We sell servo drives under our own brand and have the matching motors made under contract.
We need a 200 W AC servo motor with a holding brake and an absolute encoder, for single axes of small production machines.

1. Volume: 50,000 a year.
2. Output: 0.637 N m continuously at 3,000 rpm, 2.23 N m at peak, 6,000 rpm top speed, endless rotation both ways.
3. Supply: our drive gives 200 V three-phase, 1.6 A continuously and 5.8 A at peak.
4. Mounting: customers' machines are already drilled. They take a 60 mm square face, a pilot of 50 h7 that is 3 mm high, and four M5 screws on a 70 mm circle, driven from the motor's side. The shaft is plain, 14 h6, and ends 30 mm in front of the face.
5. Shaft load: 245 N across, 25 mm in front of the face, and 74 N along the shaft either way.
6. Brake: with the power off it holds the continuous torque, with no more than 2.5 degrees of free play. It releases on 24 V, also when that supply is 10% low.
7. Encoder: 20 bits a turn over RS-485, fed with 5 V. It keeps its turn count on a 3.6 V battery in the cabinet.
8. Cables: power, brake and earth come in one M12 plug, coding M, to IEC 61076-2-111. The encoder has its own seven-wire cable, shield included.
9. Environment: full continuous load at 40 °C, bolted to a metal machine plate. IP65, except where the shaft comes out.
10. Size, without the cables' plugs: at most 135 mm behind the mounting face, nothing further than 60 mm from the shaft axis, and at most 1.7 kg.
11. Shaft and sockets arrive protected against rust, dirt and knocks.

## Design

**What the axis asks for**

The continuous point is 0.637 N m × 314 rad/s = 200 W. The peak is 3.5 times that torque, so it sizes the magnets and the iron, while the continuous point sizes the cooling. The side load acts 25 mm in front of the face and decides the bearings. Within 135 mm I must fit a motor, a brake and an encoder. I plan 10 mm for the flange, 42.75 for the stator with its connections, 6 for a plate, 41 for the brake and 22 for the encoder, which makes 121.75.

**One coil on each tooth**

A distributed winding crosses its coils over one another outside the stack. With one coil on each of twelve teeth, the ends stand out only 6.1 mm. Eight poles suit twelve teeth.

A one-piece lamination ring would leave slot mouths of 1.6 mm, through which a needle has to lay every turn. I split the ring into twelve T-shaped segments instead, so each tooth is wound loose, in layers. Ninety turns of 0.4 mm wire are 11.3 mm² of copper in a half slot of about 22.6 mm², so half of it is copper. The price is twelve joints in the yoke and 864 small stampings a motor.

The stack is 72 sheets of 0.35 mm M270-35A, 25.2 long, with a 33 mm bore. With 67 sheets, hot magnets and the iron near saturation, I estimate only 2.16 to 2.25 N m at 5.8 A, which leaves no reserve; the other five sheets are there for that. At peak the gap carries 2.23 N m / (2π × 16.25² × 25.2 mm³) = 53 kPa. I estimate 0.45 N m/A and 5.0 ohm a phase when warm. Continuous torque then takes 1.42 A and makes 3 × 1.42² × 5.0 = 30 W of heat. Epoxy bonds the stack into an aluminium frame, and potting fills the winding, so the heat can reach the flange.

**A rotor that does not cog in step**

Sixteen neodymium arcs, 2.5 thick, stand in two rows on a sintered core of 26.5 mm. Twelve slots and eight poles cog every 15 degrees, so the second row is turned by half of that, 7.5. At 6,000 rpm a 2.0 g magnet pulls outward with about 12 N, an easy 0.1 MPa on its bond. A glass tape wrap goes over the magnets, to 32 mm, and leaves 0.5 of air.

**The rear bearing goes behind the brake**

The rear bearing could sit in the plate just behind the stator, with brake and encoder overhung. Play in that bearing would then show about twice as large at the encoder disc. I put it behind the brake. The bearings stand 87.4 apart, and the disc is 12 mm beyond the rear one.

The front 6202 sees 245 × (87.4 + 30) / 87.4 = 329 N, the rear 6001 84 N. Bending in the 15 mm journal is 245 × 30 / 331 mm³ = 22 MPa, or 66 with a notch factor of 3 for the sharp shoulder; C45 stands about 250 in rotating bending. The front bearing takes the thrust both ways. Its outer ring is bonded against a lip and backed by a retaining ring; its inner ring sits between a shoulder and a pressed collar. The rear bearing slides under a wave washer, so the shaft can grow with heat.

**Holding with the power off**

Springs close the brake and a coil opens it. Three springs of 32.5 N press a moulded friction disc between two steel faces at about 16 mm radius: 0.3 × 97.5 N × 2 × 16 mm = 0.94 N m at the lining's least friction.

The disc floats on a square hub, 21 in 21.12, which gives 0.9 degrees of play after the press fit has swollen the hub. The armature's notches add 0.15 / 21.5, or 0.4 degrees. Ground spacers of 6.95 set the air gap of 0.15. The coil takes 7.9 W. Hot and at 10% less voltage, I estimate a pull of 105 N across a worn gap of 0.3, against about 94 N of springs. That is the thinnest margin in the brake.

**A body that comes apart at the brake**

One deep casting from flange to encoder would have fewer joints. But 1.5 degrees of draft over 90 mm takes 2.4 mm a side, out of a 3 mm wall at the flats, and the brake's gap would be set out of sight. I stack separate housings; turned spigots centre all of them but the cover. Flange, terminal ring, middle plate, brake housing and cover are die cast in A380, which suits 50,000 a year; the frame has one section throughout, so it is cut from a 6063 extrusion.

Four M3 x 50 bolts tie plate, ring and frame to the flange. Four M3 x 40 screws hold the brake housing to the plate. The body has four flats with relieved corners between them, which clear an 8.5 mm M5 screw head by 1 mm. Four joints between the bearings add up their errors, so each spigot is held in line within 0.025.

**Twenty bits behind a warm brake**

An encoder with bearings of its own needs a coupling and more length. I fix a reflective glass disc to the shaft's end. One count is 1.24 arc seconds, while 0.002 mm of eccentricity at 12 mm radius is already 34. No turned seat gives that, so the disc has 0.4 of room on its hub, is centred under a camera on the turning shaft, and is then glued. The remaining error is mapped against a master.

A ring magnet and magnetic sensors on the board, which are not drawn, count turns on the battery, and a 1 mm steel shield keeps the brake's flux away from them. I estimate 91 °C at the board, so its parts are rated for 105 °C.

**Leads and seals**

The bought M12 socket (8 A, 630 V) sits on the brake housing, over a bay in the brake's coil body. Six leads lie there in loops, so the socket can be wired while it stands off its seat. The earth lead ends at a bare, machined seat on the middle plate. Sealant closes the joints round the stator, O-rings the brake housing (25% squeeze) and power socket (23%), and flat gaskets the cover and encoder socket (20%).

**Building it and opening it again**

Front bearing and rotor go into the flange, then the potted stator over them, then the plate with the brake magnet. Springs, armature, hub, disc and fixed plate follow, and the gap is gauged from the side. Housing, power socket, rear bearing and encoder close the motor. The encoder harness has a loop, so the cover can stand 50 mm off while it is plugged in. A new brake disc means removing power socket, encoder, brake housing and rear bearing and mapping the encoder again; I accept that for a holding brake.

**Check against the brief**

1. Volume: the processes chosen suit it, but cycle times, first for winding 600,000 coils a year, are still to be worked out; not costed.
2. Continuous torque: 1.42 A of the 1.6 allowed, provided the heat in 9 is borne out. Endless rotation: met, no wire or stop holds the rotor. Peak: not shown yet. The low estimate, with hot magnets and the iron near saturation, is 2.16 × 72 / 67 = 2.32 N m at 5.8 A, only 4% more than asked; a field calculation and a hot test must settle it, and a longer stack is the remedy. Top speed: the winding makes about 163 V at 6,000 rpm. Cold magnets are about 9% stronger and make that 178 V, still under the 200 V; torque there is to be tested, cold as well as hot.
3. Supply: continuous current met by calculation, 1.42 A of 1.6; whether the peak of 5.8 A is enough hangs on the same low estimate, and is to be tested with the motor hot.
4. Mounting: met, with a 60 mm face, a pilot of 49.975 to 50 and 3 high, four 5.5 mm holes on 70, and a shaft of 13.989 to 14, 30 long.
5. Shaft load: met by calculation, 66 MPa at the shaft's worst section. With 74 N of thrust and 47 from the wave washer, the front bearing's 329 N count as about 420, or about 34,000 h at 3,000 rpm for a rating of 7,650 N. The collar grips with about 400 N at its loosest.
6. Holding: met by calculation, 0.94 N m new and 0.90 worn, against 0.637. Play: met, 1.3 degrees, 1.9 at the limits, of 2.5 allowed. Release at low voltage: to be tested with a worn disc.
7. Encoder: 20 bits met by the reader chosen; the rest of the board's circuit is not drawn, so the 5 V feed (the reader takes 3.3 V), accuracy, the RS-485 link and the turn count on the battery are to be worked out and tested.
8. Cables: met, five pins and earth for the phases, brake and earth, and seven pins for the encoder's six wires and shield.
9. Heat: to be tested; I expect a little over 100 °C in the winding, with tooth insulators good for 130. IP65: to be tested.
10. Size: met, 121.8 mm of 135 behind the face, and 51.2 of 60 from the axis at the corners of the power socket's cap. Mass: about 1.5 kg, to be weighed.
11. Transit: met for dirt on the sockets, each under a cap, and for rust and dirt on the shaft, which is wrapped in film. Knocks on shaft and sockets: to be tested. The film is 0.1 mm thick and stops none, so a moulded polyethylene cap with a 2.5 mm wall goes over the wrapped end. A 0.2 kg spanner that falls 0.3 m brings 0.6 J; at a yield stress of about 10 MPa that crushes 60 mm³, a dent some 1.4 mm deep under a 6 mm edge. Drop tests have to settle the wall, and those of the sockets' caps.

**What comes next**

Release waits for the hot peak torque at 5.8 A, for the encoder board's circuit, for the cycle times, for the drop tests of all three caps and for the other tests above.

design.py (build123d, millimetres) builds the pieces and their assembly, and ends with product, the parts list, where each made piece names the folder of its shop programs. Its other words: bodies: what moves as one, the first standing still; joins: how the copies of a body hold; joints: a tree, each at 0 in the pose drawn; after: joints that move first; flexible: thin and springy; stops: copies that meet at the end of a range; springs: their two ends; cables: drawn only; order: each copy with the way it comes from, and how far; show: about six seconds of the product at work; stands: false if it is held, hung or bolted down; mounted: what a wall, door or bench holds; part_of: the larger machine; in_place: wound, tied or threaded where it sits; carries: the load of its use; yearly: how many are made in a year; spec: the ratings, loads, sizes and flows of such a product; drives: what moves each axis; tools: tool points with their payload; tolerances: datums, sizes and fits that matter, by piece. Part 1 of 3:

FILE: design.py
"""AC servo motor, 200 W, 60 mm flange, with a 24 V holding brake and an absolute encoder.

Pieces are drawn about the motor's axis, z, which points from the shaft to the encoder. The encoder socket faces -x, the power socket +x.
Ring board, potting, middle plate and brake are drawn with their leads toward -x, and are placed half a turn round.
A station (..._AT) is a distance behind the mounting face. Sections are lists of (radius, z).
"""
import math

from build123d import *


# ---- Body
FRAME = 60  # across the flats
FLAT = 39  # width of a flat
EDGE_R = 1
RELIEF_R = 5  # the corner reliefs let a key reach the mounting screws
SEAM = 0.3  # edge break at the seams
FRAME_AT, RING_AT, PLATE_AT, HOUSING_AT, COVER_AT, BODY_END = 10, 44.25, 52.75, 58.75, 99.75, 121.75
TIE_BOLT = (27, 16.5)  # one of four, set as a pinwheel
COVER_SCREW = (27, -16)  # one of four, in the other lobes
STOCK = 0.4  # left on cast faces that are machined
DRAFT = 0.5  # on the outside of the die castings and on the mouldings
CORE_DRAFT = 1.5
CAST_R = 0.6  # inside corners of the castings
LEAD_IN = 0.3  # chamfer of bores and spigots
THREAD_EDGE = 0.15  # chamfer of the threads that open to the outside
LAND = 0.2  # flat at the foot of a sintered chamfer
REGISTER_PLAY = 0.02  # off each spigot's diameter
FLANGE_REGISTER, FRAME_REGISTER, RING_REGISTER, PLATE_REGISTER = 52.8, 56.5, 56, 55
FLANGE_SPIGOT, FRAME_SPIGOT, RING_SPIGOT, PLATE_SPIGOT = 1.6, 1.5, 1.2, 4.5  # their lengths
SPIGOT_ROOM = 0.2  # behind a spigot's end
M2, M2_5, M3 = 2, 2.5, 3
M2_CLEAR, M2_5_CLEAR, M3_CLEAR = 2.4, 2.9, 3.4
PITCH = {M2: 0.4, M2_5: 0.45, M3: 0.5}

# ---- Front flange: IEC 60072 style face, pilot 50 h7, four M5 clearance holes on a circle of 70
FLANGE_T, FLANGE_CORNER, FLANGE_EDGE = 6, 4, 0.4
PILOT_D, PILOT_H, PILOT_FIT = 50, 3, 0.01
MOUNT_PCD, MOUNT_HOLE = 70, 5.5
RECESS_D = 25.5  # takes an oil seal on other versions
FRONT_BEARING = (15, 35, 11)  # 6202
FRONT_BEARING_AT = -0.5
CIRCLIP_AT = FRONT_BEARING_AT + FRONT_BEARING[2]
FRONT_SEAT_D = FRONT_BEARING[1] + 0.02  # room for the retaining compound, which takes the thrust both ways
CIRCLIP_GROOVE, CIRCLIP_SLOT, CIRCLIP_T, CIRCLIP_W = 36, 0.8, 0.7, 1.7  # a light ring backs the bond; three groove depths stand behind it
BOSS_D, BOSS_END = 40.5, 13.1  # round the front bearing
FLANGE_POCKET_D, FLANGE_POCKET_AT, FLANGE_RIB = 48.5, 3, 2

# ---- Frame, terminal ring and middle plate
FRAME_L, RING_L, PLATE_L = RING_AT - FRAME_AT, PLATE_AT - RING_AT, HOUSING_AT - PLATE_AT
FRAME_VOID = 51  # as extruded
SIDE_HOLE_AT, SIDE_HOLE_SPAN = 42.35, 16.5  # two M2 holes beside the nameplate
SIDE_THREAD, SIDE_DRILL = 2.1, 2.7  # blind, so that the frame stays shut over the stack
STATOR_RELIEF_D, STATOR_RELIEF_L = 54.4, 4.5  # it leads the stack in
RING_BORE = 53
HEAD_POCKET_R, LUG_T = 3.1, 2  # round and under the tie bolts' heads
PLATE_BORE, BRAKE_SEAT_D = 22, 50.2  # the brake stands inside the spigot
O_RING, O_GROOVE_D, O_GROOVE_W, O_GROOVE_AT, O_LEAD_IN = (53, 1), 53.5, 1.5, 59.85, 1  # on the plate's spigot: 25% squeeze
LEAD_WAY, LEAD_WAY_D = (-19.2, 10.5), 6.2  # the plate passes the phase leads into the brake's bay
EARTH_SCREW_R, EARTH_SCREW_ANGLE = 22.2, 182

# ---- Brake housing
HOUSING_L = COVER_AT - HOUSING_AT
HOUSING_BORE = 53
HOUSING_SCREW_R, HOUSING_SCREW_ANGLE, HOUSING_SCREW_AT, COUNTERBORE_D = 23.4, 29, 94.55, 6  # inside both seals; the tips stop short of the potting
REAR_BOSS_AT, END_WALL_AT, END_WALL_T, SHIELD_AT = 88.15, 90.75, 4, 97.75
CARRIER_SEAT_D = 46
REAR_BEARING = (12, 28, 8)  # 6001
WAVE_OD, WAVE_ID, WAVE_T, WAVE_H = 27.6, 23, 0.3, 1.4  # wave washer as fitted; free it is 2.6 high
REAR_BEARING_AT = SHIELD_AT - WAVE_H - REAR_BEARING[2]
ENCODER_SCREW_R = 20
REAR_BOSS_D, RIB_W, CARRIER_SCREW_ANGLE = 34.2, 5.6, 74  # three ribs behind the end wall centre the encoder and take its screws
REAR_THREAD, REAR_DRILL = 6, 7.5  # depths of the blind M2.5 holes

# ---- Encoder cover, socket and cap
COVER_L = BODY_END - COVER_AT
COVER_DRAFT, COVER_CORNER, COVER_EDGE = 0.75, 1.6, 0.7
LUG_END, LUG_NOTCH, LUG_NOTCH_R = 115.75, (22.6, 11.5), 4
COVER_ROOF, COVER_BORE, BAY_X, BAY_Y = 2.3, 50, 27, (-9.2, 15)
GASKET_W, GASKET_T, REBATE_W, REBATE_DEPTH = 1.6, 1.5, 1.9, 1.2  # the cover's lip seats on the housing: 20% squeeze
SOCKET_AT, SOCKET_Y = 113.95, -8.6  # middle of the cap
SOCKET_W, SOCKET_L, SOCKET_H, SOCKET_R, SOCKET_FLANGE = 17.6, 12.6, 8.8, 3, 3.5
SOCKET_SEAT, SOCKET_PAD, SOCKET_PAD_AT = 29.5, 24.5, 105.75  # outer and inner face of the wall under it
SOCKET_WINDOW, SOCKET_SCREW_SPAN, SOCKET_TAIL = 7, 13.4, 4.5
SOCKET_THREAD, SOCKET_DRILL = 3.1, 3.8  # blind, since they lie outside the seal
SEAL_W, SEAL_T, SEAL_RECESS = 1.4, 1, 0.8  # in the socket's underside: 20% squeeze
CAP_H, CAP_WALL, CAP_EDGE, CAP_DIMPLE, CAP_DRAFT = 10.2, 1.55, 2, 6, 1
CAP_GRIP = 0.4  # its mouth is so much smaller than the socket
LABEL_W, LABEL_L, LABEL_T, LABEL_R = 8.2, 37, 0.1, 0.8

# ---- Stator: 12 segments of one tooth, each wound in layers with 90 turns of 0.4; four teeth in series, in star
# Warm, it gives 0.45 N m/A and, by the low estimate, 2.32 N m at 5.8 A; a phase has 5.0 ohm, so the rated torque costs 30 W of heat.
SLOTS, SHEETS, SHEET_T = 12, 72, 0.35
STACK_L = SHEETS * SHEET_T
STACK_AT = RING_AT - STACK_L
STACK_MIDDLE = STACK_AT + STACK_L / 2
STATOR_D, STATOR_BORE, STATOR_BOND = 54, 33, 0.05  # the seat in the frame, the bore, and the line of epoxy round the stack
JOINT_R, JOINT_D = 25.9, 0.9  # tongue and groove between the segments
TOOTH_W, TIP_W, TIP_X, YOKE_X, SLOT_R = 4.2, 7, 17.3, 23.9, 0.3
FIRST_TOOTH = 15  # degrees
LINER, LINER_OUT, LINER_SLIT = 0.2, 1.8, 0.1  # the paper's thickness and how far it stands out of the stack: 2 of creepage, under the potting
COIL_BUILD, COIL_BEND = 3.8, 0.5  # at the yoke, thinning toward the tip as the slot does; radius of the first layer
END_T, END_WALL = LINER_OUT + COIL_BEND, 1  # the insulator on the tooth's end, cored from below
CHEEK_T, INNER_CHEEK, OUTER_CHEEK = 0.85, (7.4, END_T + 2.4), (11.6, END_T + COIL_BUILD)  # width and height of its cheeks
PEG_X, PEG_D, PEG_L, PEG_HOLE = 25.2, 1.1, 1.4, 1.3  # locates the insulator on the stack
PIN_X, PIN_SPAN, PIN_D, PIN_L, PIN_DEPTH, PIN_BOSS_D, PIN_BOSS_H = 25, 4.2, 0.8, 4, 2.4, 2.2, 6.5
PIN_W = 0.6  # the pin is square: its corners bite into the round hole
WIRE_D, WIRE_SLOT, WIRE_LEVEL = 0.4, 0.5, 6  # start and finish of a coil lie in slots in the pins' bosses
RING_BOARD_AT, RING_BOARD_D, RING_BOARD_BORE, RING_BOARD_T = RING_AT + PIN_BOSS_H, 52.4, 23, 1
RING_BOARD_FLAT, TAIL_HOLE, PIN_HOLE, PIN_RING = 25.9, 1.1, 1, 0.2  # the flat clocks the board
TAIL_X, TAIL_YS = -14.8, (6.3, 2.1, -2.1)  # the leads U, V and W are soldered into the board here
POTTING_FRONT, POTTING_TOP = 6.7, RING_L + RING_SPIGOT  # past the stack: over the coils, and up to the end of the terminal ring
BUSH_D, BUSH_END, BUSH_EDGE = 5.6, HOUSING_AT - 0.2, 0.5  # the potting rises round the phase leads through the middle plate

# ---- Power socket: M12 x 1 with pins, coding M (5 + earth) to IEC 61076-2-111, on the brake housing's far flat
POWER_AT, POWER_SEAT, POWER_WINDOW = 71.25, 33, 12  # its station, its seat's distance from the axis, and the hole to the brake's bay
PAD_W, PAD_STOCK, PAD_R = 24, 0.5, 1.5  # a cast pad carries the seat
POWER_THREAD, POWER_DRILL = 4.7, 5.4  # blind, since they lie outside the seal
POWER_FLANGE, POWER_FLANGE_T, POWER_CORNER, POWER_SCREW_SPAN, POWER_HOLE = 20, 4, 3, 14, 2.7
M12, M12_PITCH, M12_L, POWER_H, POWER_NECK = 12, 1, 9, 16, 13  # the plug's nut screws on here
POWER_BORE, POWER_TAIL_D, POWER_TAIL = 8.6, 11.6, 3  # the tail centres it in the window
CONTACT_R, CONTACT_D, CONTACT_L, POWER_KEY = 2.8, 1.5, 7, 0.9  # pins and coding are only indicated
EARTH_PIN, BRAKE_PINS, PHASE_PINS = 30, (90, 150), (330, 270, 210)  # degrees round the socket
POWER_RING, POWER_GROOVE = (12.5, 1.5), (12.7, 16.5, 1.15)  # its O-ring, and the groove in its flange: 23% squeeze
POWER_CAP_FLATS, POWER_CAP_DEPTH, POWER_CAP_ROOF = 15, 8, 1.5  # it shuts the socket until the plug is fitted

# ---- Power leads: each lies in a loop in the brake's bay, so that the socket can stand 18 off its seat for wiring. Bends are (x, y, station)
POWER_WIRE, BRAKE_WIRE, WIRE_BEND = 1.2, 0.8, 3.05  # 0.5 and 0.14 mm2, in ETFE for 300 V and 150 C; bend radius in diameters
PHASE_PITCH, PHASE_LEAN, PHASE_LEVEL, PHASE_KNEE_AT, PHASE_LOOP_AT = 1.4, 2.3, 52.45, 60.25, 77.25  # three hairpins, one over the other
EARTH_KNEE_AT, EARTH_LOOP, EARTH_RISE = 68.25, ((-23, -10, 67.25), (-22.5, -10, 76.75)), 26
BRAKE_KNEES, BRAKE_RISES = (20.5, 22), (26.5, 28)  # from the axis: where each lead leaves the slot, and where it turns into the socket
BRAKE_LOOPS = ((-20.5, -7, 66.25), (-25, -2.5, 63.75)), ((-20.5, -3.5, 65.25), (-25, 4.5, 65.75))

# ---- Rotor: 8 poles in two rows, offset against cogging
POLES, ROW_OFFSET = 8, 7.5
ROTOR_AT, ROTOR_L = 18.5, 26.3
CORE_D, CORE_BORE, PRESS_FIT = 26.5, 16, 0.035
MAGNET_T, MAGNET_EDGE, MAGNET_ARC, MAGNET_L, BOND = 2.5, 1, 42, 13.1, 0.05
ROTOR_D = 32  # over the wrap: 0.5 of air
BALANCE_D, BALANCE_T = 31.6, 4.6

# ---- Shaft: end 14 h6 x 30, plain
SHAFT_D, SHAFT_END, SHOULDER_D, SHAFT_FIT = 14, 30, 19, 0.005
BEARING_FIT, COLLAR_FIT = 0.001, 0.03  # j5, which leaves bearings of normal clearance their play; the collar's grip on the same journal
COLLAR_BORE, COLLAR_L = FRONT_BEARING[0] - COLLAR_FIT, PILOT_H + FRONT_BEARING_AT
HUB_BORE, STUB_D, STUB_FIT, STUB_AT, SHAFT_TAIL = 14.5, 8, 0.01, 96.75, 102.25
TAIL_THREAD, TAIL_DRILL, CENTRE_HOLE = 7, 8.5, 4
FILM_T, FILM_STRETCH = 0.1, 0.05  # shipping wrap
SHAFT_CAP_WALL, SHAFT_CAP_ROOF, SHAFT_CAP_GRIP, SHAFT_CAP_MOUTH = 2.5, 3, 0.05, 4  # over the wrap, against knocks; its mouth is so far in front of the face

# ---- Brake: three springs of 32.5 N on two faces at R16 hold 0.94 N m at the lining's least friction, 0.3
# The coil takes 7.9 W at 24 V. At 120 C and 10% less voltage it pulls 180 N across a gap of 0.2 and 105 N across 0.3, the limit of wear.
BRAKE_D, BRAKE_BORE, COIL_BODY_L = 50, 16.6, 20
GROOVE_ID, GROOVE_OD, GROOVE_DEPTH = 26.5, 36, 16.5
BRAKE_SCREW_R, SPACER_ANGLES, SPRING_ANGLE = 21.5, (100, 228, 344), 13  # the uneven angles clock body and plates
BAY_R, BAY_STOCK, BAY_CORNER, BAY_ANGLE = 19.3, 0.8, 3, 151  # a bay in the body's side takes the leads and the earth screw
SCREW_WAY = 4  # notches in body and plates pass the housing screws
LEAD_ANGLE, LEAD_SLOT_W, LEAD_SLOT_DEPTH, LEAD_SINK = 186, 3, 3.5, 2.4
BRAKE_THREAD, BRAKE_DRILL = 6.5, 8
BRAKE_COIL_L, BRAKE_COIL_PLAY, BRAKE_COIL_R = 16.2, 0.3, 0.4  # over its wrap of insulating tape, 0.1 thick; the potting fills the play
BRAKE_SPRINGS, SPRING_D, SPRING_WIRE, SPRING_COILS, SPRING_FREE = 3, 4.6, 0.8, 9, 15
SPRING_POCKET_D, SPRING_POCKET = 4.9, 11
BRAKE_GAP, ARMATURE_T, DISC_T, FIXED_PLATE_T = 0.15, 2.8, 4, 1.8
BRAKE_PLATE_D, FIXED_PLATE_BORE, DISC_D, DISC_LEAD_IN = 49.6, 29, 37.6, 0.5
SPACER_D, SPACER_BORE, SPACER_PLAY = 4.5, 2.7, 0.15  # 0.4 degrees of backlash
SPACER_L = BRAKE_GAP + ARMATURE_T + DISC_T
HUB_FLATS, HUB_CORNER, HUB_L, HUB_PLAY = 21, 4, 5.4, 0.12  # 0.9 degrees of backlash once the press fit has swollen the hub
POLES_AT = HOUSING_AT + COIL_BODY_L
BRAKE_COIL_AT, BRAKE_COIL_D = POLES_AT - GROOVE_DEPTH, GROOVE_OD - BRAKE_COIL_PLAY
ARMATURE_AT = POLES_AT + BRAKE_GAP
DISC_AT = ARMATURE_AT + ARMATURE_T
FIXED_PLATE_AT = DISC_AT + DISC_T
HUB_AT = DISC_AT + 0.7

# ---- Encoder
SHIELD_T, SHIELD_BORE = 1, 16
CARRIER_AT = SHIELD_AT + SHIELD_T
CARRIER_T, CARRIER_BORE, CARRIER_WALL_D, CARRIER_WALL_H, POST_D, POST_H = 3, 31, 34.8, 7.5, 5.6, 10
SHIELD_PLAY = 0.2
DOWEL, DOWEL_ANGLE, DOWEL_POST_D = (2.5, 6), 330, 5  # two dowels locate the board, in a hole and a slot
DOWEL_GRIP, DOWEL_DRILL, DOWEL_DEPTH, DOWEL_HOLE, DOWEL_SLOT = 0.02, 2.3, 4.2, 2.55, 3.1
SHIM = (3, 6, 0.5)  # under the hub; its thickness is chosen for the reader's gap
ENCODER_HUB_AT, ENCODER_HUB_D, DISC_SEAT_D, DISC_SEAT_AT, DISC_SEAT_T = 97.75, 12, 22, 104.25, 2
CODE_DISC_D, CODE_DISC_BORE, CODE_DISC_T, CODE_DISC_PLAY = 30, 16, 1, 0.4  # room to centre the track
TURN_MAGNET, TURN_MAGNET_AT = (6, 12, 2), 104.75
BOARD_AT, BOARD_D, BOARD_BORE, BOARD_T, BOARD_HOLE = CARRIER_AT + POST_H, 46, 7, 1.6, 2.7
READER_XY, READER, READER_H = (0, -12), 5, 1.5  # over the code track, 2 from the disc
PLUG_XY, PLUG_SIZE, PLUG_PITCH, HARNESS_WIRES = (13, SOCKET_Y), (5.4, 9, 4.7), 1, 7
LOOP_AT, LOOP_R, LOOP_BEND, LOOP_Y = 117.25, 2.3, 6.5, 11  # 90 of harness lie in a loop over the board, so that the cover can stand 50 off for plugging in

# ---- Bought fasteners
WASHER_D, WASHER_T = 5.5, 0.5
TAG_T, TAG_REACH, BARREL_D, BARREL_H = 0.8, 4.6, 2.4, 5  # ring lug with an upright barrel
CAP_HEADS = {M2: (3.8, 1.5), M2_5: (4.5, 2), M3: (5.5, 2.5)}  # ISO 4762: head, key
PAN_HEADS = {M2_5: (5, 2.1), M3: (5.6, 2.4)}  # ISO 7045: head, height
SUNK_HEAD = 5.6  # ISO 10642 M2.5


def polar(radius, degrees):
    return radius * math.cos(math.radians(degrees)), radius * math.sin(math.radians(degrees))


def swung(x, y, degrees):
    return polar(math.hypot(x, y), math.degrees(math.atan2(y, x)) + degrees)


def pinwheel(x, y):
    return [(x, y), (-y, x), (-x, -y), (y, -x)]


def lean(height, degrees=CORE_DRAFT):
    """How far a drafted wall moves over its height."""
    return height * math.tan(math.radians(degrees))


TIE_BOLTS, COVER_SCREWS = pinwheel(*TIE_BOLT), pinwheel(*COVER_SCREW)
MOUNT_HOLES = pinwheel(*polar(MOUNT_PCD / 2, 45))
HOUSING_SCREWS = pinwheel(*polar(HOUSING_SCREW_R, HOUSING_SCREW_ANGLE))
POSTS = [polar(ENCODER_SCREW_R, a) for a in (0, 120, 240)]
DOWELS = [polar(ENCODER_SCREW_R, DOWEL_ANGLE + a) for a in (0, 180)]
CARRIER_SCREWS = [polar(ENCODER_SCREW_R, CARRIER_SCREW_ANGLE + a) for a in (0, 120, 240)]
SPACERS = BRAKE_SCREWS = [polar(BRAKE_SCREW_R, a) for a in SPACER_ANGLES]
SPRINGS = [polar(BRAKE_SCREW_R, SPRING_ANGLE + k * 360 / BRAKE_SPRINGS) for k in range(BRAKE_SPRINGS)]
BAY_ANGLES = BAY_ANGLE, HOUSING_SCREW_ANGLE + 180
TEETH = [FIRST_TOOTH + k * 360 / SLOTS for k in range(SLOTS)]
COIL_PINS = [swung(PIN_X, side * PIN_SPAN / 2, a) for a in TEETH for side in (1, -1)]
PHASE_TAILS = [(TAIL_X, y) for y in TAIL_YS]
EARTH_SCREW = polar(EARTH_SCREW_R, EARTH_SCREW_ANGLE)
TAG_AT = HOUSING_AT + WASHER_T
TAG_SWING = 2 * math.degrees(math.asin(TAG_REACH / 2 / EARTH_SCREW_R))
SIDE_HOLES = [side * SIDE_HOLE_SPAN / 2 for side in (-1, 1)]
POWER_SCREWS = pinwheel(POWER_SCREW_SPAN / 2, POWER_SCREW_SPAN / 2)
PAD_L = POWER_AT - HOUSING_AT + PAD_W / 2
SOCKET_SCREWS = [SOCKET_Y + side * SOCKET_SCREW_SPAN / 2 for side in (-1, 1)]
UP = (Align.CENTER, Align.CENTER, Align.MIN)


def section(points):
    """A half section through the axis, to revolve."""
    with BuildSketch(Plane.XZ) as half:
        with BuildLine():
            Polyline(*points, close=True)
        make_face()
    return half.sketch


def tube_section(bore, outside, length, edge=0):
    """The half section of a ring, with its edges broken."""
    a, b = bore / 2, outside / 2
    if not edge:
        return section([(a, 0), (b, 0), (b, length), (a, length)])
    return section([(a + edge, 0), (b - edge, 0), (b, edge), (b, length - edge), (b - edge, length), (a + edge, length), (a, length - edge), (a, edge)])


def drafted(sketch, height, degrees):
    """A prism that narrows from its sketch, up or down."""
    base = sketch.faces()[0].center().Z
    with BuildPart() as prism:
        extrude(sketch, amount=height, dir=(0, 0, 1))
        draft(prism.faces().filter_by(Plane.XY, reverse=True), Plane.XY.offset(base), math.copysign(degrees, height))
    return prism.part


def blind_hole(thread, thread_depth, drill_depth):
    """The half section of a blind tapped hole that goes down from z = 0."""
    core = (thread - PITCH[thread]) / 2
    return section([(0, 0), (thread / 2, 0), (thread / 2, -thread_depth), (core, -thread_depth), (core, -drill_depth), (0, -drill_depth - 0.6 * core)])


def tapped(thread, thread_depth, drill_depth):
    with BuildPart() as hole:
        revolve(blind_hole(thread, thread_depth, drill_depth), Axis.Z)
    return hole.part


def body_outline(z=0, corner=EDGE_R):
    """Four flats between relieved corners."""
    with BuildSketch(Plane.XY.offset(z)) as outline:
        Rectangle(FRAME, FLAT)
        Rectangle(FLAT, FRAME)
        fillet([v for v in outline.vertices() if max(abs(v.X), abs(v.Y)) > FLAT / 2 + 1], corner)
        fillet([v for v in outline.vertices() if max(abs(v.X), abs(v.Y)) < FLAT / 2 + 1], RELIEF_R)
    return outline.sketch


def lobe_corners(x, y, radius, z):
    """Four rounded squares that cover the lobes from (x, y) outward; the sign of y picks the pinwheel."""
    size = 12
    with BuildSketch(Plane.XY.offset(z)) as corners:
        with Locations(*pinwheel(x + size / 2, y + math.copysign(size / 2, y))):
            RectangleRounded(size, size, radius)
    return corners.sketch


def rim(part, z):
    """The outer edges of the face at z."""
    faces = [f for f in part.faces().filter_by(Plane.XY) if abs(f.center().Z - z) < 1e-4]
    return max(faces, key=lambda f: f.bounding_box().size.X).outer_wire().edges()


def spigot_cut(d, at, length, inner):
    """What is turned away to leave a face at z = at, with a spigot on it."""
    r, end = (d - REGISTER_PLAY) / 2, at + length
    return [(FRAME, at), (r, at), (r, end - LEAD_IN), (r - LEAD_IN, end), (inner, end), (inner, end + 2), (FRAME, end + 2)]


def register_cut(d, depth, lead=LEAD_IN):
    """What is turned away to leave a face at z = 0, with a register in it."""
    return [(FRAME, 0), (d / 2 + LEAD_IN, 0), (d / 2, lead), (d / 2, depth), (0, depth), (0, -2), (FRAME, -2)]


# ======== Housings

def flange_casting():
    pilot, seat, boss, pocket = PILOT_D / 2 + STOCK, FRONT_BEARING[1] / 2 - STOCK, BOSS_D / 2, FLANGE_POCKET_D / 2
    front, floor, top, spigot_end = -PILOT_H - STOCK, FRONT_BEARING_AT + STOCK, BOSS_END + STOCK, FRAME_AT + FLANGE_SPIGOT + STOCK
    spigot = FLANGE_REGISTER / 2 + STOCK
    with BuildPart() as pockets:
        revolve(section([(boss + lean(top - FLANGE_POCKET_AT, 2), FLANGE_POCKET_AT), (pocket - lean(spigot_end - FLANGE_POCKET_AT, 2), FLANGE_POCKET_AT), (pocket, spigot_end), (pocket, top), (boss, top)]), Axis.Z)
        with BuildSketch(Plane.XY.offset(FLANGE_POCKET_AT)):
            with PolarLocations((boss + pocket) / 2, 4, 45):
                Rectangle(8, FLANGE_RIB + 0.4)
        extrude(amount=FRAME_AT - 1 - FLANGE_POCKET_AT, taper=2, mode=Mode.SUBTRACT)  # ribs
        fillet([e for face in pockets.faces().filter_by(GeomType.PLANE).filter_by_position(Axis.Z, 0, FRAME_AT) for e in face.edges()], CAST_R)
    with BuildPart() as casting:
        with BuildSketch(Plane.XY.offset(-STOCK)):
            RectangleRounded(FRAME, FRAME, FLANGE_CORNER)
        extrude(amount=FLANGE_T + STOCK, taper=DRAFT)
        fillet(rim(casting.part, FLANGE_T), FLANGE_EDGE)
        extrude(body_outline(-STOCK), amount=FRAME_AT + 2 * STOCK, taper=DRAFT)
        revolve(section([(0, front), (pilot, front), (pilot + lean(PILOT_H, 3), -STOCK), (pilot, FRAME_AT), (spigot + 0.1, FRAME_AT + STOCK), (spigot, spigot_end), (boss + 1, spigot_end), (boss + 1, top), (0, top)]), Axis.Z)
        add(pockets.part, mode=Mode.SUBTRACT)
        lip = RECESS_D / 2 - STOCK
        revolve(section([(0, front), (lip, front), (lip - lean(floor - front, 3), floor), (seat - lean(top - floor), floor), (seat, top), (0, top)]), Axis.Z, mode=Mode.SUBTRACT)
        corners = [(pilot + lean(PILOT_H, 3), -STOCK), (spigot + 0.1, FRAME_AT + STOCK), (seat - lean(top - floor), floor)]
        fillet([e for e in casting.edges().filter_by(GeomType.CIRCLE) if any(math.dist(c, (e.radius, e.center().Z)) < 0.01 for c in corners)], CAST_R)
    return casting.part


def make_front_flange():
    pilot, seat, lip = (PILOT_D - PILOT_FIT) / 2, FRONT_SEAT_D / 2, RECESS_D / 2
    groove, groove_end = CIRCLIP_GROOVE / 2, CIRCLIP_AT + CIRCLIP_SLOT
    with BuildPart() as flange:
        add(flange_casting())
        # mounting face and pilot
        revolve(section([(FRAME, 0), (pilot, 0), (pilot, 0.2 - PILOT_H), (pilot - 0.2, -PILOT_H), (0, -PILOT_H), (0, -5), (FRAME, -5)]), Axis.Z, mode=Mode.SUBTRACT)
        # rear face and spigot
        revolve(section(spigot_cut(FLANGE_REGISTER, FRAME_AT, FLANGE_SPIGOT, BOSS_D / 2 + 1)), Axis.Z, mode=Mode.SUBTRACT)
        # recess, bearing seat and circlip groove
        revolve(section([(0, -PILOT_H), (lip, -PILOT_H), (lip, FRONT_BEARING_AT), (seat, FRONT_BEARING_AT), (seat, CIRCLIP_AT), (groove, CIRCLIP_AT), (groove, groove_end), (seat, groove_end),
                         (seat, BOSS_END - LEAD_IN), (seat + LEAD_IN, BOSS_END), (BOSS_D / 2 + 1, BOSS_END), (BOSS_D / 2 + 1, BOSS_END + 1), (0, BOSS_END + 1)]), Axis.Z, mode=Mode.SUBTRACT)
        chamfer([*rim(flange.part, 0), *rim(flange.part, FRAME_AT)], SEAM)
        with Locations(Plane.XY.rotated((180, 0, 0))):
            with Locations(*[(x, -y) for x, y in MOUNT_HOLES]):
                CounterSinkHole(MOUNT_HOLE / 2, MOUNT_HOLE / 2 + LEAD_IN, FLANGE_T, 90)
            with Locations(*[(x, -y) for x, y in TIE_BOLTS]):
                CounterSinkHole(M3 / 2, M3 / 2 + THREAD_EDGE, FRAME_AT, 90)
    return flange.part


def frame_bore():
    """From the rear: the relief, the cone that leads the stack in, and the seat down to its shoulder."""
    seat, relief, grip, end = STATOR_D / 2, STATOR_RELIEF_D / 2, FRAME_L - STATOR_RELIEF_L, FRAME_L + FRAME_SPIGOT
    return [(relief + LEAD_IN, end), (relief, end - LEAD_IN), (relief, grip + 1), (seat, grip), (seat, STACK_AT - FRAME_AT)]


def make_stator_frame():
    shoulder, end = STACK_AT - FRAME_AT, FRAME_L + FRAME_SPIGOT
    with BuildPart() as frame:
        extrude(body_outline(), amount=end)
        revolve(section(spigot_cut(FRAME_REGISTER, FRAME_L, FRAME_SPIGOT, 0)), Axis.Z, mode=Mode.SUBTRACT)
        revolve(section(register_cut(FLANGE_REGISTER, shoulder)), Axis.Z, mode=Mode.SUBTRACT)
        revolve(section([(0, end), *frame_bore(), (0, shoulder)]), Axis.Z, mode=Mode.SUBTRACT)
        chamfer(rim(frame.part, FRAME_L), SEAM)
        with Locations(*TIE_BOLTS):
            Hole(M3_CLEAR / 2)
        with Locations(*[Location((-FRAME / 2, y, SIDE_HOLE_AT - FRAME_AT), (0, -90, 0)) for y in SIDE_HOLES]):
            add(tapped(M2, SIDE_THREAD, SIDE_DRILL), mode=Mode.SUBTRACT)
            CounterSinkHole(M2 / 2, M2 / 2 + THREAD_EDGE, SIDE_THREAD, 90)
    return frame.part


def terminal_ring_casting():
    spigot, register, bore = RING_REGISTER / 2 + STOCK, FRAME_REGISTER / 2 - STOCK, RING_BORE / 2
    step, end = FRAME_SPIGOT + SPIGOT_ROOM - STOCK, RING_L + RING_SPIGOT + STOCK
    with BuildPart() as casting:
        add(drafted(body_outline(-STOCK), RING_L + 2 * STOCK, DRAFT))
        revolve(section([(0, RING_L + STOCK), (spigot + 0.1, RING_L + STOCK), (spigot, end), (0, end)]), Axis.Z)
        revolve(section([(0, -STOCK), (register, -STOCK), (register - 0.15, step), (bore + lean(end - step, 2), step), (bore, end), (0, end)]), Axis.Z, mode=Mode.SUBTRACT)
    return casting.part


def make_terminal_ring():
    with BuildPart() as ring:
        add(terminal_ring_casting())
        revolve(section(register_cut(FRAME_REGISTER, FRAME_SPIGOT + SPIGOT_ROOM)), Axis.Z, mode=Mode.SUBTRACT)
        revolve(section(spigot_cut(RING_REGISTER, RING_L, RING_SPIGOT, 0)), Axis.Z, mode=Mode.SUBTRACT)
        chamfer(rim(ring.part, RING_L), SEAM)
        with Locations(*TIE_BOLTS):
            Hole(M3_CLEAR / 2)
    return ring.part


def middle_plate_casting():
    spigot, register, seat = PLATE_REGISTER / 2 + STOCK, RING_REGISTER / 2 - STOCK, BRAKE_SEAT_D / 2 - STOCK
    floor, face, end = RING_SPIGOT + SPIGOT_ROOM - STOCK, PLATE_L + STOCK, PLATE_L + PLATE_SPIGOT + STOCK
    with BuildPart() as casting:
        add(drafted(body_outline(-STOCK), PLATE_L + 2 * STOCK, DRAFT))
        revolve(section([(0, face), (spigot + lean(PLATE_SPIGOT, 2), face), (spigot, end), (0, end)]), Axis.Z)
        revolve(section([(0, -STOCK), (register, -STOCK), (register - 0.15, floor), (PLATE_BORE / 2, floor), (PLATE_BORE / 2 + lean(face - floor, 5), face),
                         (seat - lean(PLATE_SPIGOT, 3), face), (seat, end), (0, end)]), Axis.Z, mode=Mode.SUBTRACT)
        roots = (seat - lean(PLATE_SPIGOT, 3), spigot + lean(PLATE_SPIGOT, 2))
        fillet([e for e in casting.edges().filter_by(GeomType.CIRCLE) if any(math.dist((r, face), (e.radius, e.center().Z)) < 0.01 for r in roots)], STOCK + 0.1)
        # pockets for the tie bolts' heads
        extrude(lobe_corners(TIE_BOLT[0] - HEAD_POCKET_R, TIE_BOLT[1] - HEAD_POCKET_R, HEAD_POCKET_R, face), amount=LUG_T - face, taper=1, mode=Mode.SUBTRACT)
    return casting.part


def make_middle_plate():
    floor, seat, end = RING_SPIGOT + SPIGOT_ROOM, BRAKE_SEAT_D / 2, PLATE_L + PLATE_SPIGOT
    with BuildPart() as plate:
        add(middle_plate_casting())
        revolve(section(register_cut(RING_REGISTER, floor)), Axis.Z, mode=Mode.SUBTRACT)
        revolve(section(spigot_cut(PLATE_REGISTER, PLATE_L, PLATE_SPIGOT, 0)), Axis.Z, mode=Mode.SUBTRACT)
        # the brake's seat stays bare, and the earth lug is screwed to it
        revolve(section([(0, PLATE_L), (seat, PLATE_L), (seat, end - LEAD_IN), (seat + LEAD_IN, end), (0, end)]), Axis.Z, mode=Mode.SUBTRACT)
        revolve(tube_section(O_GROOVE_D, PLATE_REGISTER, O_GROOVE_W).moved(Pos(0, 0, O_GROOVE_AT - PLATE_AT)), Axis.Z, mode=Mode.SUBTRACT)
        for places, d in ((TIE_BOLTS, M3_CLEAR), ([*HOUSING_SCREWS, EARTH_SCREW], M3), ([LEAD_WAY], LEAD_WAY_D)):
            with Locations(*places):
                Hole(d / 2)
        with Locations(*[Location((x, y, floor), (180, 0, 0)) for x, y in BRAKE_SCREWS]):
            CounterSinkHole(M2_5_CLEAR / 2, SUNK_HEAD / 2, PLATE_L, 90)
    return plate.part


def make_o_ring():
    with BuildPart() as ring:
        Torus(sum(O_RING) / 2, O_RING[1] / 2)
    return ring.part


def rear_pocket():
    """One of three behind the housing's end wall, between the bearing's boss and two ribs."""
    end = HOUSING_L + STOCK
    with BuildSketch(Plane.XY.offset(end)) as between:
        with Locations(Rot(0, 0, CARRIER_SCREW_ANGLE)):
            Circle(COVER_BORE / 2)
            Circle(REAR_BOSS_D / 2, mode=Mode.SUBTRACT)
        with PolarLocations(ENCODER_SCREW_R, 3, CARRIER_SCREW_ANGLE):
            Rectangle(FRAME / 4, RIB_W, mode=Mode.SUBTRACT)
        fillet(between.vertices(), 1.5)
    with BuildPart() as pocket:
        add(drafted(between.sketch.faces()[0], END_WALL_AT + END_WALL_T - HOUSING_AT - end, CORE_DRAFT))
        fillet(pocket.faces().sort_by(Axis.Z)[0].edges(), CAST_R)
    return pocket.part


def power_pad():
    """It runs out to the housing's front face, where the die parts."""
    top = POWER_SEAT + PAD_STOCK
    with BuildSketch(Plane.XY.offset(-STOCK)) as outline:
        with Locations((top, 0)):
            Rectangle(top - PLATE_REGISTER / 2, PAD_W, align=(Align.MAX, Align.CENTER))
        fillet(outline.vertices().group_by(Axis.X)[-1], EDGE_R)
    with BuildPart() as pad:
        add(drafted(outline.sketch, PAD_L + STOCK, DRAFT))
        fillet(pad.faces().sort_by(Axis.Z)[-1].edges(), CAST_R)
    return pad.part


def power_seat():
    return Plane(origin=(POWER_SEAT, 0, POWER_AT - HOUSING_AT), x_dir=(0, 1, 0), z_dir=(1, 0, 0))


def brake_housing_casting():
    register, room, boss, seat, recess = PLATE_REGISTER / 2 - STOCK, HOUSING_BORE / 2, REAR_BOSS_D / 2, REAR_BEARING[1] / 2 - STOCK, CARRIER_SEAT_D / 2 - STOCK
    step, nose, wall, floor, end = PLATE_SPIGOT + SPIGOT_ROOM - STOCK, REAR_BOSS_AT - HOUSING_AT, END_WALL_AT - HOUSING_AT, SHIELD_AT - HOUSING_AT + STOCK, HOUSING_L + STOCK
    with BuildSketch(Plane.XZ) as core:
        Polygon((0, -STOCK), (register, -STOCK), (register - lean(step + STOCK, 2), step), (room, step), (room - lean(wall - step), wall), (boss + lean(wall - nose, 3), wall), (boss, nose), (seat, nose),
                (seat - lean(floor - nose, 2), floor), (recess - lean(end - floor, 3), floor), (recess, end), (0, end), align=None)
        fillet(core.vertices().filter_by_position(Axis.Y, wall - 0.01, wall + 0.01), CAST_R)
    pocket = rear_pocket()
    with BuildPart() as casting:
        add(drafted(body_outline(-STOCK), HOUSING_L + 2 * STOCK, DRAFT))
        add(power_pad())
        flat = casting.faces().sort_by_distance((FRAME / 2, 0, HOUSING_L - 1))[0]
        fillet([e for e in flat.edges() if abs(e.center().Y) < PAD_W / 2 + 1 and 0 < e.center().Z < PAD_L + 1], PAD_R)
        revolve(core.sketch, Axis.Z, mode=Mode.SUBTRACT)
        with PolarLocations(0, 3):
            add(pocket, mode=Mode.SUBTRACT)
    return casting.part


def make_brake_housing():
    step, nose, floor = PLATE_SPIGOT + SPIGOT_ROOM, REAR_BOSS_AT - HOUSING_AT, SHIELD_AT - HOUSING_AT
    seat, recess = REAR_BEARING[1] / 2, CARRIER_SEAT_D / 2
    with BuildPart() as housing:
        add(brake_housing_casting())
        revolve(section(register_cut(PLATE_REGISTER, step, O_LEAD_IN)), Axis.Z, mode=Mode.SUBTRACT)
        # seats of rear bearing and encoder carrier; rear face
        revolve(section([(0, nose), (seat, nose), (seat, floor - LEAD_IN), (seat + LEAD_IN, floor), (recess, floor), (recess, HOUSING_L - LEAD_IN), (recess + LEAD_IN, HOUSING_L),
                         (FRAME, HOUSING_L), (FRAME, HOUSING_L + 1), (0, HOUSING_L + 1)]), Axis.Z, mode=Mode.SUBTRACT)
        chamfer([*rim(housing.part, 0), *rim(housing.part, HOUSING_L)], SEAM)
        with Locations(*[(x, y, HOUSING_L) for x, y in HOUSING_SCREWS]):
            CounterBoreHole(M3_CLEAR / 2, COUNTERBORE_D / 2, COVER_AT - HOUSING_SCREW_AT, COVER_AT - END_WALL_AT + 1)
        with Locations(*CARRIER_SCREWS):
            Hole(M2_5 / 2)
        with Locations(*[(x, y, HOUSING_L) for x, y in COVER_SCREWS]):
            add(tapped(M2_5, REAR_THREAD, REAR_DRILL), mode=Mode.SUBTRACT)
        # the power socket's seat stays bare, and earths its shell
        split(bisect_by=power_seat(), keep=Keep.BOTTOM)
        with Locations(power_seat()):
            CounterSinkHole(POWER_WINDOW / 2, POWER_WINDOW / 2 + LEAD_IN, FRAME / 4, 90)
            with Locations(*POWER_SCREWS):
                add(tapped(M2_5, POWER_THREAD, POWER_DRILL), mode=Mode.SUBTRACT)
    return housing.part


def cover_mouth(grow=0, z=0):
    """The cover's bore, with bays that lead the seal round the housing screws."""
    with BuildSketch(Plane.XY.offset(z)) as mouth:
        Circle(COVER_BORE / 2 + grow)
        for turn in (0, 90, 180, 270):
            with Locations(Rot(0, 0, turn) * Pos(BAY_X - 8, sum(BAY_Y) / 2)):
                RectangleRounded(16 + 2 * grow, BAY_Y[1] - BAY_Y[0] + 2 * grow, 3 + grow)
        fillet([v for v in mouth.vertices() if abs(math.hypot(v.X, v.Y) - COVER_BORE / 2 - grow) < 0.01], 1)
    return mouth.sketch


def cover_room():
    foot, ceiling = SOCKET_PAD_AT - COVER_AT, COVER_L - COVER_ROOF
    with BuildPart() as room:
        add(drafted(cover_mouth(), ceiling, CORE_DRAFT))
        fillet(room.faces().sort_by(Axis.Z)[-1].edges(), 1)
        add(drafted(cover_mouth(REBATE_W), REBATE_DEPTH, CORE_DRAFT))
        root = lean(ceiling - foot) - SOCKET_PAD
        with BuildSketch(Plane.XZ) as pad:  # under the socket
            Polygon((-FRAME / 2, foot), (-SOCKET_PAD, foot), (root, ceiling), (root + 2, ceiling), (root + 2, COVER_L), (-FRAME / 2, COVER_L), align=None)
            fillet(pad.vertices().sort_by_distance((root, ceiling))[0], CAST_R)
        extrude(amount=FLAT / 2, both=True, mode=Mode.SUBTRACT)
    return room.part


def encoder_cover_casting():
    with BuildPart() as casting:
        add(drafted(body_outline(0, COVER_CORNER), COVER_L, COVER_DRAFT))
        fillet(casting.faces().sort_by(Axis.Z)[-1].edges(), COVER_EDGE)
        extrude(lobe_corners(LUG_NOTCH[0] - 0.1, 0.1 - LUG_NOTCH[1], LUG_NOTCH_R, COVER_L), amount=LUG_END - BODY_END, taper=CORE_DRAFT, mode=Mode.SUBTRACT)
        add(cover_room(), mode=Mode.SUBTRACT)
    return casting.part

def make_encoder_cover():
    seat = Plane(origin=(-SOCKET_SEAT, SOCKET_Y, SOCKET_AT - COVER_AT), x_dir=(0, 1, 0), z_dir=(-1, 0, 0))
    with BuildPart() as cover:
        add(encoder_cover_casting())
        with Locations(*COVER_SCREWS):
            Hole(M2_5_CLEAR / 2)
        with BuildSketch(seat):
            RectangleRounded(SOCKET_W + 0.4, SOCKET_L + 0.4, SOCKET_R + 0.2)
        extrude(amount=1, mode=Mode.SUBTRACT)
        with BuildSketch(seat):
            RectangleRounded(SOCKET_WINDOW, SOCKET_WINDOW, 1.6)
        extrude(amount=-7, mode=Mode.SUBTRACT)
        with Locations(seat), GridLocations(SOCKET_SCREW_SPAN, 0, 2, 1):
            add(tapped(M2, SOCKET_THREAD, SOCKET_DRILL), mode=Mode.SUBTRACT)
    return cover.part


def gasket_outline():
    with BuildSketch() as flat:
        add(cover_mouth(0.1 + GASKET_W))
        add(cover_mouth(0.1), mode=Mode.SUBTRACT)
    return flat.sketch


def make_cover_gasket():
    with BuildPart() as gasket:
        extrude(gasket_outline(), amount=GASKET_T)
    return gasket.part


def make_label():
    """The nameplate."""
    with BuildPart() as label:
        with BuildSketch():
            RectangleRounded(LABEL_W, LABEL_L, LABEL_R)
        extrude(amount=LABEL_T)
    return label.part


def make_socket_cap():
    inside = (SOCKET_W - CAP_GRIP, SOCKET_L - CAP_GRIP, SOCKET_R - CAP_GRIP / 2)
    with BuildPart() as room:
        with BuildSketch():
            RectangleRounded(*inside)
        extrude(amount=CAP_H - CAP_WALL - 0.2, taper=DRAFT)
        fillet(room.faces().sort_by(Axis.Z)[-1].edges(), 0.8)
    with BuildPart() as cap:
        with BuildSketch():
            RectangleRounded(inside[0] + 2 * CAP_WALL, inside[1] + 2 * CAP_WALL, inside[2] + CAP_WALL)
        extrude(amount=CAP_H, taper=CAP_DRAFT)
        fillet(cap.faces().sort_by(Axis.Z)[-1].edges(), CAP_EDGE)
        with BuildSketch():  # rolled lip
            RectangleRounded(inside[0] + 2 * CAP_WALL + 0.8, inside[1] + 2 * CAP_WALL + 0.8, inside[2] + CAP_WALL + 0.4)
        extrude(amount=3.5, taper=8)
        depth = 0.6
        radius = (CAP_DIMPLE**2 / 4 + depth**2) / (2 * depth)
        with Locations((0, 0, CAP_H + radius - depth)):
            Sphere(radius, rotation=(90, 0, 0), mode=Mode.SUBTRACT)
        add(room.part, mode=Mode.SUBTRACT)
    return cap.part


# ======== Stator

def segment_outline():
    """A tooth on the x axis with its twelfth of the yoke."""
    half, outside = 180 / SLOTS, STATOR_D / 2 - STATOR_BOND
    flank = [(STATOR_BORE / 4, TIP_W / 2), (TIP_X, TIP_W / 2), (TIP_X, TOOTH_W / 2), (YOKE_X, TOOTH_W / 2), (YOKE_X, lean(YOKE_X, half)), polar(FRAME, half)]
    with BuildSketch() as segment:
        Polygon(*[(x, -y) for x, y in flank], *flank[::-1], align=None)
        fillet([v for v in segment.vertices() if abs(abs(v.Y) - TOOTH_W / 2) < 0.01], SLOT_R)
        with Locations(Rot(0, 0, 180)):
            Circle(outside, mode=Mode.INTERSECT)
            Circle(STATOR_BORE / 2, mode=Mode.SUBTRACT)
        for side, mode in ((1, Mode.ADD), (-1, Mode.SUBTRACT)):
            with PolarLocations(JOINT_R, 1, side * half):
                with Locations(Rot(0, 0, -90)):
                    Circle(JOINT_D / 2, mode=mode)
        with Locations((PEG_X, 0)):
            Circle(PEG_HOLE / 2, mode=Mode.SUBTRACT)
    return segment.sketch


def make_stator_lamination():
    with BuildPart() as lamination:
        extrude(segment_outline(), amount=SHEET_T)
    return lamination.part


def make_slot_liner():
    """Lines one flank of a tooth, about the middle of the stack. Its two flaps stand open for winding, and are then folded over the coil."""
    half = 180 / SLOTS
    with BuildPart() as liner:
        with BuildSketch() as paper:
            Polygon((TIP_X, TOOTH_W / 2), (YOKE_X, TOOTH_W / 2), (YOKE_X, lean(YOKE_X, half)), (TIP_X, lean(TIP_X, half)), align=None)
            inside = offset(paper.sketch, -LINER, kind=Kind.INTERSECTION, mode=Mode.PRIVATE)
            fillet(paper.vertices(), SLOT_R)
            add(inside, mode=Mode.SUBTRACT)
            with PolarLocations((TIP_X + YOKE_X) / 2, 1, half):
                Rectangle(LINER_SLIT, 4 * LINER, mode=Mode.SUBTRACT)
        extrude(amount=STACK_L / 2 + LINER_OUT, both=True)
    return liner.part


def insulator_cheeks():
    """The walls that keep the coil's end, the bosses for its pins, and the foot between them."""
    with BuildPart() as cheeks:
        for x, (width, height) in ((TIP_X - CHEEK_T / 2, INNER_CHEEK), (YOKE_X + CHEEK_T / 2, OUTER_CHEEK)):
            with BuildSketch():
                with Locations((x, 0)):
                    Rectangle(CHEEK_T, width)
            extrude(amount=height, taper=DRAFT)
        with Locations((PIN_X, -PIN_SPAN / 2), (PIN_X, PIN_SPAN / 2)):
            Cone(PIN_BOSS_D / 2, PIN_BOSS_D / 2 - lean(PIN_BOSS_H, DRAFT), PIN_BOSS_H, align=UP)
        with Locations((PEG_X, 0)):
            Box(PEG_D + 0.2, PIN_SPAN, END_WALL, align=UP)
    return cheeks.part


def make_tooth_insulator():
    """Sits on the end of a tooth at z = 0, between the ends of two liners."""
    with BuildPart() as insulator:
        with Locations(((TIP_X + YOKE_X) / 2, 0, 0)):
            Box(YOKE_X - TIP_X + CHEEK_T, TOOTH_W, END_T, align=UP)
        fillet(insulator.edges().filter_by(Axis.X).group_by(Axis.Z)[-1], COIL_BEND - LINER)
        add(insulator_cheeks())
        with BuildSketch():
            with Locations(((TIP_X + YOKE_X) / 2, 0)):
                RectangleRounded(YOKE_X - TIP_X - END_WALL / 2, TOOTH_W - 2 * END_WALL, COIL_BEND)
        extrude(amount=END_T - END_WALL, taper=CORE_DRAFT, mode=Mode.SUBTRACT)
        with Locations((PEG_X, 0, -PEG_L)):
            Cone(PEG_D / 2 - lean(PEG_L, 3), PEG_D / 2, PEG_L, align=UP)
        with Locations((PIN_X, -PIN_SPAN / 2, PIN_BOSS_H), (PIN_X, PIN_SPAN / 2, PIN_BOSS_H)):
            Hole(PIN_D / 2, PIN_DEPTH)
        with Locations(*[(PIN_X, side * PIN_SPAN / 2, WIRE_LEVEL - WIRE_SLOT / 2) for side in (-1, 1)]):
            Box(PIN_BOSS_D, WIRE_SLOT, PIN_BOSS_H, align=(Align.MAX, Align.CENTER, Align.MIN), mode=Mode.SUBTRACT)
    return insulator.part


def coil_outside():
    with BuildPart() as outside:
        with BuildSketch(Plane.YZ.offset(YOKE_X - LINER)):
            RectangleRounded(TOOTH_W + 2 * (LINER + COIL_BUILD), STACK_L + 2 * (END_T + COIL_BUILD), COIL_BEND + COIL_BUILD)
        extrude(amount=TIP_X + 2 * LINER - YOKE_X, taper=180 / SLOTS)
        rise, foot, level = YOKE_X - 1.5, STACK_L / 2 + END_T + 1, STACK_L / 2 + WIRE_LEVEL
        for y in (-PIN_SPAN / 2, PIN_SPAN / 2):  # start and finish
            with BuildLine() as lead:
                FilletPolyline((rise, y, foot), (rise, y, level), (PIN_X - PIN_W / 2, y, level), radius=COIL_BEND)
            with BuildSketch(Plane.XY.offset(foot)):
                with Locations((rise, y)):
                    Circle(WIRE_D / 2)
            sweep(path=lead.wire())
            with Locations((PIN_X - PIN_W / 2, y, level - WIRE_SLOT / 2)):  # its tinned end lies along the pin
                Box(WIRE_D, WIRE_D + 0.04, PIN_BOSS_H - WIRE_LEVEL + WIRE_D / 2, align=(Align.MAX, Align.CENTER, Align.MIN))
    return outside.part


def make_stator_coil():
    """About the middle of the stack."""
    with BuildPart() as coil:
        add(coil_outside())
        with BuildSketch(Plane.YZ):
            RectangleRounded(TOOTH_W + 2 * LINER, STACK_L + 2 * END_T, COIL_BEND)
        extrude(amount=FRAME / 2, mode=Mode.SUBTRACT)
    return coil.part


def make_coil_pin():
    with BuildPart() as pin:
        Box(PIN_W, PIN_W, PIN_L, align=UP)
        chamfer(pin.edges().filter_by(Plane.XY), 0.15)
    return pin.part


def wound_tooth():
    """The room that a tooth takes with its liners, insulators, coil and pins, about the middle of the stack."""
    face, tip, yoke = STACK_L / 2, TIP_X - LINER / 4, YOKE_X + LINER / 4
    with BuildPart() as tooth:
        with BuildSketch():
            with Locations((TIP_X, 0)):
                Rectangle(3, TIP_W + 0.1, align=(Align.MAX, Align.CENTER))
        extrude(amount=face, both=True)
        with BuildSketch():
            Polygon(*[(x, side * lean(x, 180 / SLOTS)) for x, side in ((tip, -1), (yoke, -1), (yoke, 1), (tip, 1))], align=None)
        extrude(amount=face + LINER_OUT, both=True)
        with Locations(((TIP_X + YOKE_X) / 2, 0, 0)):
            Box(YOKE_X - TIP_X + CHEEK_T, TOOTH_W, STACK_L + 2 * END_T)
        add(coil_outside())
        add([insulator_cheeks().moved(place) for place in (Pos(0, 0, face), Pos(0, 0, -face) * Rot(180, 0, 0))])
        with Locations(*[(PIN_X, side * PIN_SPAN / 2, face + PIN_BOSS_H - PIN_DEPTH) for side in (-1, 1)]):
            Box(PIN_W, PIN_W, PIN_L, align=UP)
    return tooth.part


def make_stator_potting():
    """Filled epoxy, moulded under vacuum on a mandrel round the coils, the ring board and the phase leads; about the middle of the stack."""
    face, slot, inner, lip = STACK_L / 2, YOKE_X - LINER - 0.1, STATOR_BORE / 2 + 0.1, RING_BOARD_BORE / 2 - 0.6
    front, rear, stack, relief = FLANGE_REGISTER / 2 - 0.02, RING_BORE / 2 - 0.02, STATOR_D / 2 - STATOR_BOND, STATOR_RELIEF_D / 2
    end, board, top, step = face + POTTING_FRONT, face + PIN_BOSS_H, face + POTTING_TOP, BOSS_END + 0.25 - STACK_MIDDLE  # the step clears the flange's boss
    sleeve = [(stack, face), (stack, face + 1 - STATOR_RELIEF_L), (relief, face + 1 - STATOR_RELIEF_L), (relief, face + FRAME_SPIGOT), (rear, face + FRAME_SPIGOT)]
    tooth, blank, leads, bush = wound_tooth(), ring_board_blank(), [potted_lead(k) for k in range(len(PHASE_TAILS))], BUSH_END - STACK_MIDDLE - top
    with BuildPart() as potting:
        revolve(section([(inner, step), (BOSS_D / 2 + 0.3, step), (BOSS_D / 2 + 0.8, -end), (front, -end), (front, -face), (slot, -face), (slot, face), *sleeve,
                         (rear, top), (lip, top), (lip, board - 0.6), (inner, board - 0.6)]), Axis.Z)
        with Locations((*LEAD_WAY, top)):
            Cone(BUSH_D / 2, BUSH_D / 2 - lean(bush, DRAFT), bush, align=UP)
        chamfer(potting.edges().group_by(Axis.Z)[-1], BUSH_EDGE)
        with PolarLocations(0, SLOTS, FIRST_TOOTH):
            add(tooth, mode=Mode.SUBTRACT)
        add([blank.moved(Pos(0, 0, board)), *(lead.moved(Pos(0, 0, -STACK_MIDDLE)) for lead in leads)], mode=Mode.SUBTRACT)
    return potting.part.solids().sort_by(SortBy.VOLUME)[-1]


def ring_board_blank():
    with BuildPart() as blank:
        revolve(tube_section(RING_BOARD_BORE, RING_BOARD_D, RING_BOARD_T), Axis.Z)
        split(bisect_by=Plane.YZ.offset(-RING_BOARD_FLAT))
    return blank.part


def make_ring_board():
    with BuildPart() as board:
        add(ring_board_blank())
        for places, d in ((COIL_PINS, PIN_HOLE), (PHASE_TAILS, TAIL_HOLE)):
            with Locations(*places):
                Hole(d / 2)
    return board.part


# ======== Power socket and its leads

def make_power_socket():
    """It bears on z = 0, and its plug comes from +z. Crimped contacts snap into its tail."""
    floor, (groove_id, groove_od, groove_depth) = POWER_H - M12_L, POWER_GROOVE
    with BuildPart() as socket:
        with BuildSketch():
            RectangleRounded(POWER_FLANGE, POWER_FLANGE, POWER_CORNER)
            with Locations(*POWER_SCREWS):
                Circle(POWER_HOLE / 2, mode=Mode.SUBTRACT)
        extrude(amount=POWER_FLANGE_T)
        revolve(section([(0, -POWER_TAIL), (POWER_TAIL_D / 2, -POWER_TAIL), (POWER_TAIL_D / 2, POWER_FLANGE_T), (POWER_NECK / 2, POWER_FLANGE_T), (POWER_NECK / 2, floor), (M12 / 2, floor),
                         (M12 / 2, POWER_H), (POWER_BORE / 2, POWER_H), (POWER_BORE / 2, floor), (0, floor)]), Axis.Z)
        chamfer([*rim(socket.part, -POWER_TAIL), *rim(socket.part, POWER_H)], M12_PITCH / 2)
        revolve(tube_section(groove_id, groove_od, groove_depth), Axis.Z, mode=Mode.SUBTRACT)
        with Locations((0, 0, floor)):
            with PolarLocations(CONTACT_R, 6, EARTH_PIN):
                Cylinder(CONTACT_D / 2, CONTACT_L, align=UP)
            with Locations((POWER_BORE / 2, 0)):
                Box(POWER_KEY, POWER_KEY, M12_L, align=UP)
    return socket.part


def make_power_seal():
    with BuildPart() as ring:
        Torus(sum(POWER_RING) / 2, POWER_RING[1] / 2)
    return ring.part


def make_power_cap():
    """Its roof bears on the socket's mouth, at z = 0."""
    with BuildPart() as cap:
        with BuildSketch(Plane.XY.offset(-POWER_CAP_DEPTH)):
            RegularPolygon(POWER_CAP_FLATS / 2, 6, major_radius=False)
        extrude(amount=POWER_CAP_DEPTH + POWER_CAP_ROOF)
        Cylinder(M12 / 2, POWER_CAP_DEPTH, align=(Align.CENTER, Align.CENTER, Align.MAX), mode=Mode.SUBTRACT)
    return cap.part


def into_socket(pin, rise):
    """A lead's last bend, so far from the axis, and its end at the contact."""
    y, along = polar(CONTACT_R, pin)
    return [(-rise, y, POWER_AT + along), (POWER_TAIL - POWER_SEAT, y, POWER_AT + along)]


def phase_bends(k):
    """Along the ring board, up through the bush, and in a hairpin to the socket."""
    x, y = LEAD_WAY[0] - (k - 1) * PHASE_PITCH, LEAD_WAY[1]
    rise, end = into_socket(PHASE_PINS[k], PHASE_LEAN - x)
    return [(*PHASE_TAILS[k], PHASE_LEVEL), (x, y, PHASE_LEVEL), (x, y, PHASE_KNEE_AT), (rise[0], y, PHASE_LOOP_AT), (*rise[:2], PHASE_LOOP_AT), rise, end]


def earth_bends():
    """From the lug's barrel."""
    barrel = polar(EARTH_SCREW_R, EARTH_SCREW_ANGLE - TAG_SWING)
    return [(*barrel, TAG_AT + BARREL_H), (*barrel, EARTH_KNEE_AT), *EARTH_LOOP, *into_socket(EARTH_PIN, EARTH_RISE)]


def brake_bends(k):
    """From the coil, out through the slot in its body."""
    across = (0.5 - k) * LEAD_SLOT_W / 2
    return [*((*swung(r, across, LEAD_ANGLE), POLES_AT - LEAD_SINK) for r in (BRAKE_COIL_D / 2, BRAKE_KNEES[k])), *BRAKE_LOOPS[k], *into_socket(BRAKE_PINS[k], BRAKE_RISES[k])]


def lead_path(bends, d):
    with BuildLine() as path:
        FilletPolyline(*bends, radius=WIRE_BEND * d)
    return path.wire()


def potted_lead(k):
    """The room that a phase lead and its solder joint take in the potting."""
    bends, board = phase_bends(k)[:3], RING_BOARD_AT + RING_BOARD_T
    path = lead_path(bends, POWER_WIRE)
    with BuildPart() as lead:
        with BuildSketch(Plane(origin=bends[-1])):
            Circle(POWER_WIRE / 2)
        sweep(path=path)
        with Locations((*PHASE_TAILS[k], board)):
            Cylinder(TAIL_HOLE / 2 + PIN_RING, 2 * (PHASE_LEVEL - board), align=UP)
    return lead.part


# ======== Rotor

def shaft_steps():
    """Diameter and end station of each step, from the tip."""
    return [(SHAFT_D - SHAFT_FIT, -PILOT_H), (FRONT_BEARING[0] + BEARING_FIT, CIRCLIP_AT), (SHOULDER_D, ROTOR_AT - BALANCE_T), (CORE_BORE + PRESS_FIT, ROTOR_AT + ROTOR_L + BALANCE_T + 0.5), (CORE_BORE - 0.2, HUB_AT),
            (HUB_BORE + PRESS_FIT, REAR_BEARING_AT), (REAR_BEARING[0] + BEARING_FIT, STUB_AT), (STUB_D - STUB_FIT, SHAFT_TAIL)]


def shaft_profile():
    steps = shaft_steps()
    points = [(steps[0][0] / 2 - 0.5, -SHAFT_END), (steps[0][0] / 2, 0.5 - SHAFT_END)]
    for (d, z), (after, _) in zip(steps, steps[1:] + [(0, 0)]):
        drop = (d - after) / 2
        if drop < -1:
            points += [(d / 2, z), (after / 2 - LEAD_IN, z), (after / 2, z + LEAD_IN)]
        elif drop < 0:  # a cone leads each press fit in
            points += [(d / 2, z), (after / 2, z + 0.5)]
        elif drop < LEAD_IN:
            points += [(d / 2, z - 0.5), (after / 2, z)]
        elif drop < 1:
            points += [(d / 2, z), (after / 2, z)]
        else:
            points += [(d / 2, z - LEAD_IN), (d / 2 - LEAD_IN, z), (after / 2, z)]
    return points[:-1]
